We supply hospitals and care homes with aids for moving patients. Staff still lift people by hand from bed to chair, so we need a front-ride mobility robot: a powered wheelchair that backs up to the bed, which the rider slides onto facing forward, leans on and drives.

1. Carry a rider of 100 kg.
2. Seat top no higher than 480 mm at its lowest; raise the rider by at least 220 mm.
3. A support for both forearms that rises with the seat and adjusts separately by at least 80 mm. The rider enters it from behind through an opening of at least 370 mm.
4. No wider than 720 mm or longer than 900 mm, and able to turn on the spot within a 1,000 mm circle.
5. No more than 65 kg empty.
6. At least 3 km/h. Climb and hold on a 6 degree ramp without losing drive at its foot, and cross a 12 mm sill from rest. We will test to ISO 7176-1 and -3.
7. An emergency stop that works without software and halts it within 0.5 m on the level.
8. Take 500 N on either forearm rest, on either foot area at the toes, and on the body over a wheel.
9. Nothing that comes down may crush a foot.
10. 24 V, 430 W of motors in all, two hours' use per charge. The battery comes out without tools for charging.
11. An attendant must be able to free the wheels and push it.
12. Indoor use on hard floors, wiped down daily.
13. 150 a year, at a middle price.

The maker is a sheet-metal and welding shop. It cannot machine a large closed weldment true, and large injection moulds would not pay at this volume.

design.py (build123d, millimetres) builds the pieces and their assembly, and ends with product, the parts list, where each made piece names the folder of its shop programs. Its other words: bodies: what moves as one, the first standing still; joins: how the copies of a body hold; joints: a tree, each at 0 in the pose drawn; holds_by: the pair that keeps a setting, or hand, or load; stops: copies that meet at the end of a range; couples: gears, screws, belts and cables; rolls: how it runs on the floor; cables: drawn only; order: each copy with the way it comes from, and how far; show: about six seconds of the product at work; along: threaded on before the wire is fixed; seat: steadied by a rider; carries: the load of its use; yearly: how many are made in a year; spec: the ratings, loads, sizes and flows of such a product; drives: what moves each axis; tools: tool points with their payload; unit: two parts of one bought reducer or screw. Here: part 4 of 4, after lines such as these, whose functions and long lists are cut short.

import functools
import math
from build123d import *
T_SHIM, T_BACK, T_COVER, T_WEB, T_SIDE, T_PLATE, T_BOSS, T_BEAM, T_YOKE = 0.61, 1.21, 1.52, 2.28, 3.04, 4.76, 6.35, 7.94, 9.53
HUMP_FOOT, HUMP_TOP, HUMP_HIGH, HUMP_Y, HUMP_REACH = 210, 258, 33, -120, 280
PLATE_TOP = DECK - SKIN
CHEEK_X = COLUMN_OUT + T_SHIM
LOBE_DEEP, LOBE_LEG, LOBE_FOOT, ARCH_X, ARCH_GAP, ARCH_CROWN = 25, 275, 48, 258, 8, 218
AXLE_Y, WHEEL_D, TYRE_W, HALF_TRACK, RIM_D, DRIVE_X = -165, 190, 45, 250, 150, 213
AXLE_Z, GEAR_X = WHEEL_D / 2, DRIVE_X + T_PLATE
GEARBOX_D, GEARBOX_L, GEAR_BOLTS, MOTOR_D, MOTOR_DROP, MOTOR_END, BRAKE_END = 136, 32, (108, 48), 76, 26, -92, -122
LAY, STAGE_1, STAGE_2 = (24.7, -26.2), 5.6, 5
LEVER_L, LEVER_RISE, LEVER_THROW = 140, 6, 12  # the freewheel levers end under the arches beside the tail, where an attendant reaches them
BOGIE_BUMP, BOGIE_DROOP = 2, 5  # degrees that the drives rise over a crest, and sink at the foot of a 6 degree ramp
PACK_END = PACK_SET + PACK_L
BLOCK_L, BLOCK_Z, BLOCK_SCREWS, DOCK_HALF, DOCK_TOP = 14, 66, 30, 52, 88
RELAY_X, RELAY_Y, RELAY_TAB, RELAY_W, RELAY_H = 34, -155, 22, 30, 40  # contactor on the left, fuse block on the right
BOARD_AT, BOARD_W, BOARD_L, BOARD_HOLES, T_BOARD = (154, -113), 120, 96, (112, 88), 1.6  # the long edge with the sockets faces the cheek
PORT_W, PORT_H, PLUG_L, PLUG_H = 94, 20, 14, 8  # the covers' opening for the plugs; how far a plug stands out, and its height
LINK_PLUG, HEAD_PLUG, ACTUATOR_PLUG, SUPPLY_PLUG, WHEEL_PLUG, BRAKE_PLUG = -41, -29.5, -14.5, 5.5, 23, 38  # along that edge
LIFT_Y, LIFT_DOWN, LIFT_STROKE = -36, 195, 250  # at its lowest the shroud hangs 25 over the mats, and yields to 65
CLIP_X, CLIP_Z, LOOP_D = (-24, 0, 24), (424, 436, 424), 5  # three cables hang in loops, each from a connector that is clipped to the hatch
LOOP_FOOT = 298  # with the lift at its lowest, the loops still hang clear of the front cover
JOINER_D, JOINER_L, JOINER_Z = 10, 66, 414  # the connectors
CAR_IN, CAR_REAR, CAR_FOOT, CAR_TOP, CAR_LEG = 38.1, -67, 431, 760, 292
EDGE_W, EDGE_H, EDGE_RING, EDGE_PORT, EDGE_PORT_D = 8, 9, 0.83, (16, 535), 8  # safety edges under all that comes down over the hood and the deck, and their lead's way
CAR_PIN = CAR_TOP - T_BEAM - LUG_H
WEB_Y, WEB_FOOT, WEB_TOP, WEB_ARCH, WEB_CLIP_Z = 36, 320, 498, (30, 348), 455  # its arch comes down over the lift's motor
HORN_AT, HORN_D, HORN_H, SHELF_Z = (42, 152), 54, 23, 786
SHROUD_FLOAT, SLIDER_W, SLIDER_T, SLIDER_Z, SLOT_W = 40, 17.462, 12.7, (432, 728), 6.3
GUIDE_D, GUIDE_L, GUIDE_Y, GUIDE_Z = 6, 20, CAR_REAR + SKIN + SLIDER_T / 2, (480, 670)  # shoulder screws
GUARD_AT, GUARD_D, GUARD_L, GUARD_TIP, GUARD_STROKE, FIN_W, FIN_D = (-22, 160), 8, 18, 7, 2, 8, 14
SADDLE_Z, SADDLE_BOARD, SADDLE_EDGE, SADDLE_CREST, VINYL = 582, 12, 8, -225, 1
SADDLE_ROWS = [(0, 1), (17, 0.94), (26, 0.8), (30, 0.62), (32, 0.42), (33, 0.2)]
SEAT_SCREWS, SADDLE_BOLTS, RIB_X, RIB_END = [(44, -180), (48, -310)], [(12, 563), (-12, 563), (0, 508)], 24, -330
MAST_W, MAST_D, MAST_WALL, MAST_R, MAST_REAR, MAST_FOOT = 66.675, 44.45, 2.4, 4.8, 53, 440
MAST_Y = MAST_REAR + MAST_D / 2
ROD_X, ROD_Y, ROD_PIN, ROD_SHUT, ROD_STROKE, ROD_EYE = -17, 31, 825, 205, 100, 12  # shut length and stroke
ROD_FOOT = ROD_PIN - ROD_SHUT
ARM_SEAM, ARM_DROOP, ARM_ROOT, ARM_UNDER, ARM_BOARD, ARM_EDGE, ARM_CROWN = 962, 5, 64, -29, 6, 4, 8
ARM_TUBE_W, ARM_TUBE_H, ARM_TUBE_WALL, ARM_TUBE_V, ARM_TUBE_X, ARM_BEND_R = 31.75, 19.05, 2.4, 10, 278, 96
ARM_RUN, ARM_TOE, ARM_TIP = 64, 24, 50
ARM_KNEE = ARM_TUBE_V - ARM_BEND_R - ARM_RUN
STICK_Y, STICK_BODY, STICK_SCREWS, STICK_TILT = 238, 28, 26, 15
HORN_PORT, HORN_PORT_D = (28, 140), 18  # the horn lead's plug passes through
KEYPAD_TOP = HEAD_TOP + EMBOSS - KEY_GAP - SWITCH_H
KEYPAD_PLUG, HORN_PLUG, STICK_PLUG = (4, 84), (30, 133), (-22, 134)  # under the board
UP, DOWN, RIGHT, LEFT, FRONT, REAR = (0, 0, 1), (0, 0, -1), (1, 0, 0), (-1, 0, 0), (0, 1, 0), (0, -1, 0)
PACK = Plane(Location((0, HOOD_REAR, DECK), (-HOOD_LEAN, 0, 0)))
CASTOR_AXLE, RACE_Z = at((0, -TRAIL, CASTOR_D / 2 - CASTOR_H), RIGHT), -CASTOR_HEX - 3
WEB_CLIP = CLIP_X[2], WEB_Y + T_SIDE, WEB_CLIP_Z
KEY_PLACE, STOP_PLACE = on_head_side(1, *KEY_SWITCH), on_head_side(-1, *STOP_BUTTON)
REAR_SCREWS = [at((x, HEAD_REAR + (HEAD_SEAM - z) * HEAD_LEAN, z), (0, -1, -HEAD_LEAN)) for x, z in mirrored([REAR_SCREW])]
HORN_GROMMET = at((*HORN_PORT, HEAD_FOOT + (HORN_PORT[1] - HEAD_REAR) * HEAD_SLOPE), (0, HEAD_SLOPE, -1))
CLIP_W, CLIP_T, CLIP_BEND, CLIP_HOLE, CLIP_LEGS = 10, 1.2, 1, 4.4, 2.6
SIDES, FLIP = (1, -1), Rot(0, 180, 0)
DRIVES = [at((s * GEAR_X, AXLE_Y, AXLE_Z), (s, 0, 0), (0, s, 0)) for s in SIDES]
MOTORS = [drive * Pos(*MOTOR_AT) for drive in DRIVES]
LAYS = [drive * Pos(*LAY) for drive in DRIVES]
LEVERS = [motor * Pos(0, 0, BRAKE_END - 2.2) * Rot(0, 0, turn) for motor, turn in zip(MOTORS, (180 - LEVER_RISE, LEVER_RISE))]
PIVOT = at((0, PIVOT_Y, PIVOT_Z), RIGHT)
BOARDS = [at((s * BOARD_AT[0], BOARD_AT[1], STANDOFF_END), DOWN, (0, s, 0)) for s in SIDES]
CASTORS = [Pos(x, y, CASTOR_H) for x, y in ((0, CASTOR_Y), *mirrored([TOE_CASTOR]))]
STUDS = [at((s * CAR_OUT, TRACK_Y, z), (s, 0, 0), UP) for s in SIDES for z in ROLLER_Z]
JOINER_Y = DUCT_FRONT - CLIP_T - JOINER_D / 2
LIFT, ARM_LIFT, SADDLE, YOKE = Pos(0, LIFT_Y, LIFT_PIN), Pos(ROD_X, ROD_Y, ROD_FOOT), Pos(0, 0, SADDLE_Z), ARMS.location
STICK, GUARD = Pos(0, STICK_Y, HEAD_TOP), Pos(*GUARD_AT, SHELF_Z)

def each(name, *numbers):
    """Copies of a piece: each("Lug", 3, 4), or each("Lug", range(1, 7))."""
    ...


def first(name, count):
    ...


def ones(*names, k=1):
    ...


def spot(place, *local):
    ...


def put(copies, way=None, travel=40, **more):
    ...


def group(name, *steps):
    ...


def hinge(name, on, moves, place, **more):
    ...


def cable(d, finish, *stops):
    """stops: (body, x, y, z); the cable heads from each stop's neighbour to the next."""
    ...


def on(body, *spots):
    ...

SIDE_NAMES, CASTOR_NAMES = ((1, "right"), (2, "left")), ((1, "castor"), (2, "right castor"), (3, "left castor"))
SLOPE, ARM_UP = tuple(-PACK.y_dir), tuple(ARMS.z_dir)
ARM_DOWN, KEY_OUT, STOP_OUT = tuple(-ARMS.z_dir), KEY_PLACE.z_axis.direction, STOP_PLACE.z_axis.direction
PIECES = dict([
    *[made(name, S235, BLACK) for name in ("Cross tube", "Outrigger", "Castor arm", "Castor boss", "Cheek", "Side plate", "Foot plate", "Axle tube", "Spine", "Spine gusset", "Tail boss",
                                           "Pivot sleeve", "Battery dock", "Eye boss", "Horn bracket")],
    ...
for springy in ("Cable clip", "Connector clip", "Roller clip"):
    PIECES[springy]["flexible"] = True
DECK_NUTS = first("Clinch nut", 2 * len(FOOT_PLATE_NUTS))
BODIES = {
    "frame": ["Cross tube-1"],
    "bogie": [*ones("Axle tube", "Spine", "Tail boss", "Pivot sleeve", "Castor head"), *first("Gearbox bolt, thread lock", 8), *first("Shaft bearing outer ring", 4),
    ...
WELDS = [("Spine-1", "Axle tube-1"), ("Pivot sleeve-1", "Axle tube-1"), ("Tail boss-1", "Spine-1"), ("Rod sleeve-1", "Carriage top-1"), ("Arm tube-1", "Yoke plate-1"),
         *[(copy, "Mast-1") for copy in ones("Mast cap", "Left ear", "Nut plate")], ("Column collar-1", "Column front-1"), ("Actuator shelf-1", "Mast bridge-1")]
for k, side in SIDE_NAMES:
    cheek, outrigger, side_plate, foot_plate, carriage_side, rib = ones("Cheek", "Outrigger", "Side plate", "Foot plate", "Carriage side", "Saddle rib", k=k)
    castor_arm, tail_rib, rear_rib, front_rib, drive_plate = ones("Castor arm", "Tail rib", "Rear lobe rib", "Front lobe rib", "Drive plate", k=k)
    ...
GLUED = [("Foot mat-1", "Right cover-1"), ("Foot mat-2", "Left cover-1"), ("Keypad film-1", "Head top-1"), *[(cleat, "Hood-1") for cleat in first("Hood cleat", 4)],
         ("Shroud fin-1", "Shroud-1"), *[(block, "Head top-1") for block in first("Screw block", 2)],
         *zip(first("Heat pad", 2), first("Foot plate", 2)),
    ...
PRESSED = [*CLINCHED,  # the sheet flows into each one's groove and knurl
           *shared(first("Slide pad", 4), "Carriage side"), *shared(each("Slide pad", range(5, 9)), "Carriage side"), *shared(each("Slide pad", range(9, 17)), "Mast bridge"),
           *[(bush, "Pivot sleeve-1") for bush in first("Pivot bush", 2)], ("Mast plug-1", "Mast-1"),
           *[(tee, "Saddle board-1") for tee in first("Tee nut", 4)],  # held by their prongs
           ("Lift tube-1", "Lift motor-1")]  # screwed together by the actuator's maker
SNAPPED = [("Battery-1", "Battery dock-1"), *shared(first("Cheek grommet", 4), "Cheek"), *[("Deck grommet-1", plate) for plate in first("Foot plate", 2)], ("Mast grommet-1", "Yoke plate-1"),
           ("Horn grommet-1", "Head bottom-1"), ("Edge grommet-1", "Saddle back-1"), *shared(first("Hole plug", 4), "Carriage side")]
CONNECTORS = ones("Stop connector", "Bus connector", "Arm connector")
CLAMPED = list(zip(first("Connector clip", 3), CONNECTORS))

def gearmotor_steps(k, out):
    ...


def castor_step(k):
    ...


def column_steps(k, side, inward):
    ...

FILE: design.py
def pad_steps(way, *numbers):
    return [put(each(name, *numbers), way, 12) for name in ("Pad plate", "Slide pad")]


def roller_steps(k, out):
    inward, pair = tuple(-c for c in out), (2 * k - 1, 2 * k)
    return [*pad_steps(out, *pair), put(each("Pad set screw, thread lock", *pair), inward, 10), *pad_steps(inward, pair[0] + 4, pair[1] + 4),
            put(each("Roller stud", *pair), out), put(each("Stud nut, thread lock", *pair), inward, 14),
            put([*each("Roller inner ring", *pair), *each("Roller outer ring", *pair)], out), put(each("Roller clip", *pair), out, 10)]


def arm_steps(k, side):
    return [put(f"{side} arm board-1", ARM_DOWN), put(each("Arm screw", range(3 * k - 2, 3 * k + 1)), ARM_DOWN), put(f"{side} arm foam-1", ARM_UP),
            put(f"{side} arm cover-1", ARM_UP, 50), put(f"Eye bolt-{k}", ARM_DOWN)]


ORDER = [
    put("Cross tube-1"), put(first("Cheek", 2), FRONT), put("Outrigger-1", RIGHT), put("Outrigger-2", LEFT), put(first("Castor arm", 2), FRONT), put(first("Castor boss", 2), DOWN, 50),
    put(first("Tail rib", 2), REAR), put("Side plate-1", RIGHT), put("Side plate-2", LEFT), put(first("Rear lobe rib", 2), UP), put(first("Front lobe rib", 2), UP), put(first("Wheel arch", 2), UP),
    put(first("Foot plate", 2), UP),
    put(first("Standoff", 8), UP), put(DECK_NUTS, DOWN, 10), put("Deck grommet-1", UP),
    put(each("Cheek grommet", 1, 2), LEFT, 12), put(each("Cheek grommet", 3, 4), RIGHT, 12),
    put(first("Heat pad", 2), DOWN, 150), put(first("Motor board", 2), DOWN, 150), put(first("Board cover", 2), DOWN, 150), put(first("Board screw", 8), DOWN, 150),
    *column_steps(1, "right", LEFT), *column_steps(2, "left", RIGHT),
    group("column", put("Column foot-1"), put(first("Lug", 2), UP), put("@right column", RIGHT), put("@left column", LEFT), put("Column front-1", FRONT, 60), put("Column collar-1", UP, 80),
          put(first("Buffer", 2), UP, 600), put(ones("Lift motor", "Lift tube", "Lift rod"), UP, 550), put("Clevis pin-1", path=[[-34, 0, 0], [0, -60, 0]]), put("Pin clip-1", REAR, 60)),
    put("@column", UP, 150), put(first("Column bolt, thread lock", 3), RIGHT, 25), put(each("Column bolt, thread lock", 4, 5, 6), LEFT, 25), put(first("Column shim", 2), UP, 72),
    group("bogie", put("Axle tube-1"), put("Spine-1", UP), put("Tail boss-1", DOWN, 50), put("Pivot sleeve-1", REAR),
          *[put(f"{name}-{k}", out) for k, out in ((1, RIGHT), (2, LEFT)) for name in ("Spine gusset", "Drive plate", "Limit nut", "Pivot bush")],
          *gearmotor_steps(1, RIGHT), *gearmotor_steps(2, LEFT), castor_step(1)),
    put("@bogie", DOWN, 200), put("Pivot screw-1", LEFT, 120), put("Pivot washer-1", RIGHT), put("Pivot nut, thread lock-1", RIGHT),
    *[put(f"{name}-{k}", inward) for k, inward in ((1, LEFT), (2, RIGHT)) for name in ("Limit roller", "Limit screw, thread lock")],
    castor_step(2), castor_step(3), put(first("Skirt rail", 2), DOWN), put(first("Rail screw", 2), REAR), put(each("Rail screw", 3, 4), FRONT),
    put(ones("Contactor", "Fuse"), UP), put(first("Tab screw", 2), UP),
    group("dock", put("Battery dock-1"), put("Contact block-1", SLOPE), put(first("Block screw", 2), tuple(PACK.y_dir))), put("@dock", UP), put(first("Dock screw", 4), UP, 90),
    group("carriage", put("Carriage side-1"), put(first("Guide nut", 2), LEFT), put([*ones("Carriage web", "Carriage spine", "Lift beam"), *first("Mast bridge", 2)], LEFT),
          put("Actuator shelf-1", LEFT), put(each("Lug", 3, 4), DOWN), put(each("Lug", 5, 6), UP),
          group("left side", put("Carriage side-2"), put(each("Guide nut", 3, 4), RIGHT)), put("@left side", LEFT),
          *roller_steps(1, RIGHT), *roller_steps(2, LEFT), *pad_steps(FRONT, range(9, 13)), *pad_steps(REAR, range(13, 17)),
          *[put(each("Pad set screw, thread lock", numbers), way, 10) for numbers, way in ((range(5, 7), RIGHT), (range(7, 9), LEFT), (range(9, 13), FRONT))],
          put(ones("Arm actuator", "Arm rod"), UP, 170), put("Clevis pin-3", LEFT), put("Pin clip-3", REAR, 110), put("Cable clip-1", FRONT), put("Clip screw-1", FRONT),
          put("Hole plug-2", RIGHT), put("Hole plug-4", LEFT)),
    put("@carriage", UP, 440), put("Clevis pin-2", LEFT, 70), put("Pin clip-2", REAR, 50), put("Hole plug-1", RIGHT), put("Hole plug-3", LEFT), put("Carriage cover-1", REAR),
    put(first("Shroud slider", 2), REAR), put(first("Guide screw, thread lock", 2), RIGHT), put(each("Guide screw, thread lock", 3, 4), LEFT),
    group("carriage top", put("Carriage top-1"), put("Rod sleeve-1", UP)), put("@carriage top", UP, 90), put(first("Top screw", 2), UP),
    group("mast", put("Mast-1"), put("Nut plate-1", UP, 110), put("Mast cap-1", ARM_UP), put("Left ear-1", LEFT), put("Right ear-1", REAR), put([*first("Ear screw", 2), "Mast screw-1"], REAR), put("Mast plug-1", DOWN)),
    put("@mast", UP, 410), put(first("Spacer", 2), REAR), put("Mast pin-1", LEFT, 60), put("Pin clip-4", REAR),
    group("hatch", put("Cable hatch-1"), put(first("Clip stud", 3), FRONT), put(first("Connector clip", 3), REAR), put(CONNECTORS, UP, 70), put(first("Clip nut", 3), REAR)),
    put("@hatch", FRONT), put(first("Hatch screw", 4), FRONT),
    group("horn", put("Horn bracket-1"), put(ones("Guard switch", "Guard plunger"), UP), put("Guard nut-1", DOWN), put("Horn-1", UP), put("Horn screw-1", DOWN)),
    put("@horn", FRONT), put(first("Bracket screw", 2), FRONT),
    group("shroud", put("Shroud-1"), put("Shroud fin-1", REAR)), put("@shroud", UP, 540), put(first("Shroud screw", 6), REAR),
    group("head bottom", put("Head bottom-1"), put(ones("Key switch", "Key"), KEY_OUT), put("Key switch nut-1", -KEY_OUT), put(ones("Stop switch", "Emergency stop button"), STOP_OUT),
          put("Stop switch nut-1", -STOP_OUT)),
    group("arms", put("Yoke plate-1"), put("Arm tube-1", ARM_UP), put(first("Arm plate", 2), ARM_DOWN), put(first("Eye boss", 2), ARM_DOWN),
          *arm_steps(1, "Right"), *arm_steps(2, "Left"), put("@head bottom", ARM_DOWN, 70), put(first("Head screw", 4), path=[[0, 0.7, -8], [0, 0, -35]])),
    put("@arms", UP, 60), put(first("Yoke bolt", 4), ARM_UP), put("Mast grommet-1", ARM_UP), put("Horn grommet-1", HORN_GROMMET.z_axis.direction, 15),
    group("head top", put("Head top-1"), put(first("Screw block", 2), path=[[0, 10, -10], [0, 0, -30]]), put("Keypad film-1", UP), put("Keypad board-1", DOWN), put(first("Keypad screw", 8), DOWN),
          put(ones("Joystick base", "Joystick knob", "Joystick boot"), UP), put(first("Joystick screw", 4), DOWN)),
    put("@head top", UP, 60), put(first("Rear screw", 2), REAR_SCREWS[0].z_axis.direction), put(first("Post screw", 2), DOWN, 80),
    group("saddle", put("Saddle board-1"), put(first("Tee nut", 4), UP), put("Saddle foam-1", UP), put("Saddle cover-1", UP, 50), put("Saddle edge-1", DOWN)),
    group("saddle bracket", put("Saddle back-1"), put(first("Saddle rib", 2), REAR), put("Seat plate-1", UP)), put("@saddle bracket", REAR), put(first("Saddle bolt, thread lock", 3), REAR),
    put("Edge grommet-1", REAR), put("@saddle", UP), put(first("Seat screw", 4), DOWN), put([*first("Rib edge", 2), "Carriage edge-1"], DOWN),
    *[put(f"{side} cover-1", path=[[0, 0, 10], [s * 10, 0, 26], [s * 330, 0, 0]]) for side, s in zip(("Right", "Left"), SIDES)], put("Nose cover-1", FRONT, 120), put(first("Cover screw", 12), UP),
    put(first("Foot mat", 2), UP), group("hood", put("Hood-1"), put(first("Hood cleat", 4), DOWN)), put("@hood", path=[[0, 0, 110], [0, -360, 0]]), put(first("Hood screw", 4), DOWN, 25),
    put(ones("Battery", "Battery latch"), SLOPE, 230),
]


def plug(k, place):
    """From a motor board's socket straight out through its plug."""
    return on("frame", *[spot(BOARDS[k - 1], place, -BOARD_L / 2 - out, PLUG_H) for out in (0, PLUG_L)])


def through_cheek(k, y, z, place):
    """Through a cheek's grommet at y and z, to a plug of the board behind it."""
    s = SIDES[k - 1]
    return [*on("frame", (s * (CHEEK_X - 4), y, z), (s * (CHEEK_X + 9), y, z)), *reversed(plug(k, place))]


def to_gearmotor(k, place, x, *bow):
    """From a plug down beside the cheek, and in a slack bow to the front of the motor, which swings with the bogie."""
    s, lead = SIDES[k - 1], plug(k, place)
    y, front, z = lead[0][2], AXLE_Y + MOTOR_D / 2, AXLE_Z - MOTOR_DROP
    return [*lead, *on("frame", (s * 77, y, 163), (s * 77, y, 144), *[(s * bx, y + (-88 - y) * share, bz) for bx, share, bz in bow]),
            *on("bogie", (s * (x - 2), front + 20, z + 2), (s * x, front, z))]


def rolling_loop(x, start_y):
    """A hanging loop, up to its connector on the hatch."""
    reach = (JOINER_Y - start_y) / 2
    return on("frame", *[(x, JOINER_Y - reach * (1 + math.cos(k * math.pi / 4)), LOOP_FOOT + reach * (1 - math.sin(k * math.pi / 4))) for k in range(5)],
              (x, JOINER_Y, LOOP_FOOT + reach + 20), (x, JOINER_Y, JOINER_Z))


def down_column(x, corner_x, crest, y):
    """From a connector's top over to a front corner of the column, and down it to its foot."""
    top, side = JOINER_Z + JOINER_L, math.copysign(1, corner_x)
    return on("frame", (x, JOINER_Y, top), (x, JOINER_Y, top + 3), ((x + corner_x) / 2, y, crest), (corner_x, JOINER_Y - 4, top), (corner_x, JOINER_Y - 4, JOINER_Z),
              (corner_x, JOINER_Y - 4, 270), (corner_x - 10 * side, 108, 195), (corner_x - 14 * side, 98, 130))


PLUG_Z, RELAY_TOP, BLACK_WIRE, RED_WIRE = KEYPAD_TOP - T_BOARD - 7, PLATE_TOP + RELAY_H, "black rubber", "red rubber"
WEB_CABLE_Y = WEB_CLIP[1] + CLIP_T + LOOP_D / 2
CABLES = [
    # battery plus to the contactor, battery minus to the fuse block, contactor to the two 20 A fuses, and the feed of the 3 A fuse with the coil's two cores
    cable(4, RED_WIRE, *on("frame", spot(PACK.location, -14, PACK_END + 7, BLOCK_Z + 14), (-18, -184, 252), (-31, -174, 261), (-43, -166, 249), (-45, -165, RELAY_TOP))),
    cable(4, BLACK_WIRE, *on("frame", spot(PACK.location, 14, PACK_END + 7, BLOCK_Z + 14), (18, -184, 252), (31, -174, 261), (43, -166, 249), (45, -165, RELAY_TOP))),
    cable(4, RED_WIRE, *on("frame", (-24, -144, RELAY_TOP), (-20, -143, 244), (0, -142, 254), (20, -143, 244), (24, -144, RELAY_TOP))),
    cable(3, RED_WIRE, *on("frame", (RELAY_W / 2 - RELAY_X, -165, 221), (0, -167, 222), (RELAY_X - RELAY_W / 2, -165, 221))),
    # supply of each board: plus, minus, SAFE, and to the right one the contactor's coil
    cable(6, BLACK_WIRE, *on("frame", (44, -151, RELAY_TOP), (43, -151, 244), (25, -152, 262), (6, -153, 244), (6, -153, 186), (9, -143, 163), (20, -116, 158), (38, -99, 163)),
          *through_cheek(1, -96, 166, SUPPLY_PLUG)),
    cable(6, BLACK_WIRE, *on("frame", (36, -159, RELAY_TOP), (35, -159, 250), (15, -158, 270), (-5, -156, 250), (-5, -154, 186), (-12, -147, 166), (-34, -134, 163)),
          *through_cheek(2, -131, 166, SUPPLY_PLUG)),
    # wheel motors; brakes, lever switches and encoders; the link between the boards
    *[cable(6, BLACK_WIRE, *to_gearmotor(k, WHEEL_PLUG, 170, (98, 0.3, 126), (135, 0.9, 112), (160, 1, 88))) for k in (1, 2)],
    *[cable(4, BLACK_WIRE, *to_gearmotor(k, BRAKE_PLUG, 112, (77, 0.3, 116), (82, 0.8, 96), (98, 1, 80))) for k in (1, 2)],
    cable(3, BLACK_WIRE, *reversed(through_cheek(1, -146, 167, LINK_PLUG)), *on("frame", (34, -138, 171), (0, -112, 173), (-34, -86, 171)), *through_cheek(2, -79, 167, LINK_PLUG)),
    # main actuator, and arm actuator
    cable(5, BLACK_WIRE, *on("frame", (-8, -60, 160), (-10, -78, 160), (-30, -95, 162)), *through_cheek(2, -96, 166, ACTUATOR_PLUG)),
    cable(LOOP_D, BLACK_WIRE, *on("carriage", (24, 14, ROD_FOOT + 15), (24, 7, 598), (24, 14, 560), (24, 36, 530), *[(CLIP_X[2], WEB_CABLE_Y, z) for z in (505, 480, WEB_CLIP_Z - 10)]),
          *rolling_loop(CLIP_X[2], WEB_CABLE_Y)),
    cable(LOOP_D, BLACK_WIRE, *down_column(CLIP_X[2], 54, 499, 138), *on("frame", (30, 70, 92), (24, 25, 86), (24, -40, 88), (24, -84, 108), (28, -120, 140), (40, -131, 160)),
          *through_cheek(1, -131, 166, ACTUATOR_PLUG)),
    # the safety edges in series, from a spare core at the arm actuator: carriage, right rib, saddle, left rib
    cable(2, BLACK_WIRE, *on("carriage", (31, 16, ROD_FOOT + 15), (32, 6, 605), (33, -30, 540), (34, -54, 470), (34, -61, CAR_FOOT))),
    cable(2, BLACK_WIRE, *on("carriage", (31, -61, CAR_FOOT), (29, -54, 470), (24, -48, 522), *[(EDGE_PORT[0], y, EDGE_PORT[1]) for y in (-54, -66, -78)], (15, -90, 525), (20, -92, 509))),
    *[cable(2, BLACK_WIRE, *on("carriage", (s * 28, -112, 518), (s * 31, -110, 535), (s * 28.5, -107, 565), (s * (RIB_X + EDGE_W), -108, 576))) for s in SIDES],
    # bus to the keypad, with a loop in the head so that its top can be lifted by 120 and plugged
    cable(LOOP_D, BLACK_WIRE, *on("mast", (*KEYPAD_PLUG, PLUG_Z), (7, 92, 956), (12, 125, 953), (14, 160, 952), (2, 178, 948), (-13, 162, 947), (-6, 125, 957), (3, 96, 962),
                                  (4, 76, 950), (4, 75, 900), (CLIP_X[1], MAST_Y, 600), (CLIP_X[1], MAST_Y, MAST_FOOT - 5)),
          *rolling_loop(CLIP_X[1], MAST_Y)),
    cable(LOOP_D, BLACK_WIRE, *down_column(CLIP_X[1], -44, 507, 131), *on("frame", (-27, 70, 100), (-24, 25, 95), (-24, -40, 96), (-25, -76, 112), (-31, -86, 142), (-42, -87, 159)),
          *through_cheek(2, -87, 163, HEAD_PLUG)),
    # stop circuit: from the 3 A fuse to the key, on to the stop button, and back as SAFE; it plugs at the hatch and on the stop switch
    cable(LOOP_D, BLACK_WIRE, *on("mast", spot(STOP_PLACE, 0, 0, -32), (-24, 208, 943), (-22, 180, 956), (-14, 110, 964), (-5, 84, 960), (-4, 74.5, 938), (-5, 75, 900),
                                  (CLIP_X[0], MAST_Y, 600), (CLIP_X[0], MAST_Y, MAST_FOOT - 5)), *rolling_loop(CLIP_X[0], MAST_Y)),
    cable(LOOP_D, BLACK_WIRE, *down_column(CLIP_X[0], -54, 499, 139),
          *on("frame", (-30, 70, 90), (-24, 25, 85), (-24, -40, 86), (-20, -90, 100), (-4, -152, 140), (0, -164, 175), (1, -164, 194), (7, -163, 207), (RELAY_X - RELAY_W / 2, -162, 211))),
    cable(3, BLACK_WIRE, *on("mast", spot(KEY_PLACE, 0, 0, -28), (20, 235, 938), (-15, 216, 937), spot(STOP_PLACE, -3, 3, -32))),
    # joystick; horn and guard switch, with slack for the arm lift and for lifting the head's top
    cable(3, BLACK_WIRE, *on("mast", (0, STICK_Y - STICK_BODY / 2, 963), (-2, 200, 965), (-18, 156, 960), (-22, 139, 960), (*STICK_PLUG, PLUG_Z))),
    cable(3, BLACK_WIRE, *on("mast", (*HORN_PLUG, PLUG_Z), (31, 137, 957), (42, 160, 948), (50, 176, 934), (44, 168, 922), (32, 148, 925), (*HORN_PORT, 908), (27, 144, 870), (34, 150, 838),
                             (46, 152, 828)),
          *on("carriage", (52, 163, 816), (36, 174, 818), (6, 170, 820), (-10, 148, 814), (-18, 126, 806), (-6, 116, 799), (4, 134, 797), (HORN_AT[0] - HORN_D / 2, HORN_AT[1], 797))),
    cable(2, BLACK_WIRE, *on("carriage", spot(GUARD, 0, 0, -GUARD_L), (-28, 158, 761), (-39, 154, 768), (-41, 148, 788), (-28, 140, 795), (0, 146, 793), (HORN_AT[0] - HORN_D / 2, HORN_AT[1], 793))),
]

ELBOWS = [(side, spot(YOKE, s * ARM_TUBE_X, ARM_KNEE + ARM_RUN / 2, ARM_CROWN + VINYL)) for side, s in zip(("Right", "Left"), SIDES)]

product = {
    "name": "Front-ride mobility robot",
    "yearly": 150,
    "pieces": PIECES,
    "bodies": BODIES,
    "joins": [[*pair, how] for how, pairs in (("weld", WELDS), ("glue", GLUED), ("press", PRESSED), ("snap", SNAPPED), ("clamp", CLAMPED)) for pair in pairs],

    "joints": [
        hinge("bogie", "frame", "bogie", PIVOT, range=[-BOGIE_DROOP, BOGIE_BUMP], holds_by="load"),  # the floor sets it
        *[hinge(f"{side} wheel", "bogie", f"{side} wheel", DRIVES[k - 1]) for k, side in SIDE_NAMES],
        *[hinge(f"{side} lay shaft", "bogie", f"{side} lay shaft", LAYS[k - 1]) for k, side in SIDE_NAMES],
        *[hinge(f"{side} rotor", "bogie", f"{side} rotor", MOTORS[k - 1]) for k, side in SIDE_NAMES],
        *[hinge(f"{side} freewheel", "bogie", f"{side} lever", LEVERS[k - 1], range=turn, holds_by=ones("Drive brake", "Freewheel lever", k=k))
          for (k, side), turn in zip(SIDE_NAMES, ([0, LEVER_THROW], [-LEVER_THROW, 0]))],
        *[hinge(f"{name} swivel", "frame" if k > 1 else "bogie", f"{name} fork", CASTORS[k - 1]) for k, name in CASTOR_NAMES],
        *[hinge(f"{name} wheel", f"{name} fork", f"{name} wheel", CASTORS[k - 1] * CASTOR_AXLE) for k, name in CASTOR_NAMES],
        {"name": "main lift", "type": "slide", "on": "frame", "moves": "carriage", "at": [0, LIFT_Y, CAR_PIN], "axis": list(UP), "range": [-LIFT_DOWN, LIFT_STROKE - LIFT_DOWN]},
        *[hinge(f"roller {k}", "carriage", f"roller {k}", stud) for k, stud in enumerate(STUDS, 1)],
        {"name": "shroud", "type": "slide", "on": "carriage", "moves": "shroud", "at": [0, GUIDE_Y, sum(GUIDE_Z) / 2], "axis": list(UP), "range": [0, SHROUD_FLOAT], "holds_by": "hand"},
        {**hinge("guard plunger", "carriage", "guard plunger", GUARD, range=[0, GUARD_STROKE], after={"shroud": SHROUD_FLOAT}, holds_by=ones("Guard switch", "Guard plunger")), "type": "slide"},
        {"name": "arm lift", "type": "slide", "on": "carriage", "moves": "mast", "at": [ROD_X, ROD_Y, ROD_PIN], "axis": list(UP), "range": [0, ROD_STROKE]},
        {**hinge("joystick", "mast", "joystick", STICK, range=[-STICK_TILT, STICK_TILT], holds_by="hand"), "type": "ball"},  # its own spring centres it
        hinge("key", "mast", "key", KEY_PLACE, range=[0, 90], holds_by=ones("Key switch", "Key")),
        {**hinge("stop button", "mast", "stop button", STOP_PLACE, range=[-4, 0], holds_by=ones("Stop switch", "Emergency stop button")), "type": "slide"},
    ],
    "stops": [*[{"joint": "bogie", "at": end, "between": ones("Limit roller", "Side plate")} for end in (-BOGIE_DROOP, BOGIE_BUMP)],
              *[{"joint": "main lift", "at": end, "between": ones("Lift rod", "Lift tube")} for end in (-LIFT_DOWN, LIFT_STROKE - LIFT_DOWN)],
              *[{"joint": "arm lift", "at": end, "between": ones("Arm rod", "Arm actuator")} for end in (0, ROD_STROKE)],
              *[{"joint": "shroud", "at": end, "between": ones("Shroud slider", "Guide screw, thread lock")} for end in (0, SHROUD_FLOAT)]],
    "couples": [couple for k, side in SIDE_NAMES for couple in (
        {"follows": f"{side} lay shaft", "drive": f"{side} wheel", "ratio": -STAGE_2, "between": ones("Lay gear", "Drive shaft", k=k), "unit": True},
        {"follows": f"{side} rotor", "drive": f"{side} lay shaft", "ratio": -STAGE_1, "between": ones("Drive rotor", "Lay gear", k=k), "unit": True})],
    "drives": [*[{"joint": f"{side} wheel", "by": ones("Drive motor", "Drive rotor", k=k), "rated": 10, "peak": 25, "speed": 636, "brake": True} for k, side in SIDE_NAMES],
               {"joint": "main lift", "by": ones("Lift tube", "Lift rod"), "rated": 3000, "peak": 3000, "speed": 13, "brake": True},  # held by its self-locking screw
               {"joint": "arm lift", "by": ones("Arm actuator", "Arm rod"), "rated": 1500, "peak": 1500, "speed": 10, "brake": True}],  # held by its self-locking screw
    "rolls": {"along": list(FRONT), "wheels": [["right wheel", "Tyre-1"], ["left wheel", "Tyre-2"], *[[f"{name} wheel", f"Castor tread-{k}"] for k, name in CASTOR_NAMES]]},
    "tools": [{"on": "Saddle cover-1", "at": [0, SADDLE_CREST, SADDLE_Z + SADDLE_BOARD + SADDLE_ROWS[-1][0] + VINYL], "payload_kg": 100}],
    "carries": [{"on": ["Saddle board-1"], "newtons": 1000}],
    "seat": "Saddle cover-1",
    # Power rail: battery 24 V, 40 A -> contactor (both poles in series) -> a 20 A fuse for each motor board (2 x 4 mm2; 7 A driving, 16 A peak, 23 A at most with its lift).
    # The lifts run only at standstill, so the pack gives 34 A at most. Minus goes straight to the boards, by the bar of the fuse block.
    # SAFE rail: battery -> 3 A fuse -> key switch -> stop button -> both boards (1.6 A). It alone feeds both brake coils, the contactor's coil, the gates' 12 V, the 5 V and the bus,
    # and the motors cannot feed it back: key or button closes both brakes and opens both bridges and the contactor, at any speed and with no help from a controller.
    # At key-on SAFE charges the boards' capacitors through 110 ohm; the right board then closes the contactor (0.1 A).
    # Right board: right wheel motor (23 A plug), its brake (0.5 A), lever switch and Hall input; arm actuator (2 A), its Hall input and the safety edges' input, by a rolling loop.
    # Left board: the same for the left wheel; main actuator (5 A, behind a 7 A fuse) and its Hall input. End switches are inside the actuators.
    # Each bridge has a shunt in its motor's lead, and is limited by it. An open freewheel lever blocks driving, and sounds the horn.
    # A saddle off its lowest, by the main lift's Hall count, blocks driving too.
    # Braking charges the pack, whose charger leaves room for that; over 30 V a board shorts its motor's windings and drops its brake.
    # The bus (RS-485) runs right board - left board - keypad board (24 V 0.2 A behind a 0.5 A fuse), which reads the keys and the joystick and sounds the horn.
    # The lift keys are hold-to-run, and the guard switch lies in series with the key that lowers the saddle. A pressed safety edge or a broken lead stops the lowering, and backs the lift up 20.
    "cables": CABLES,
    "order": ORDER,
    "show": [{"move": {"main lift": -LIFT_DOWN}, "seconds": 1.5}, {"move": {"roll": -250}, "seconds": 1.5}, {"move": {"main lift": LIFT_STROKE - LIFT_DOWN, "arm lift": ROD_STROKE}, "seconds": 2},
             {"move": {"main lift": -LIFT_DOWN, "arm lift": 0, "joystick.tilt": -STICK_TILT}, "seconds": 2}, {"move": {"roll": 500}, "seconds": 2}],
    "spec": {"grams": 50000, "volts": 24, "watts": 430, "run_hours": 2,
             # the rider's whole weight, leaning on the arms or standing on the mats' toes, and half of it on a hump
             "loads": [*[{"on": f"{side} arm board-1", "newtons": 500, "way": list(DOWN), "at": rest} for side, rest in ELBOWS],
                       *[{"on": f"Foot plate-{k}", "newtons": 500, "way": list(DOWN), "at": [s * 145, 130, PLATE_TOP]} for k, s in zip((1, 2), SIDES)],
                       {"on": "Wheel arch-1", "newtons": 500, "way": list(DOWN), "at": [ARCH_X + T_SIDE / 2, HUMP_Y, ARCH_CROWN]}]},
}
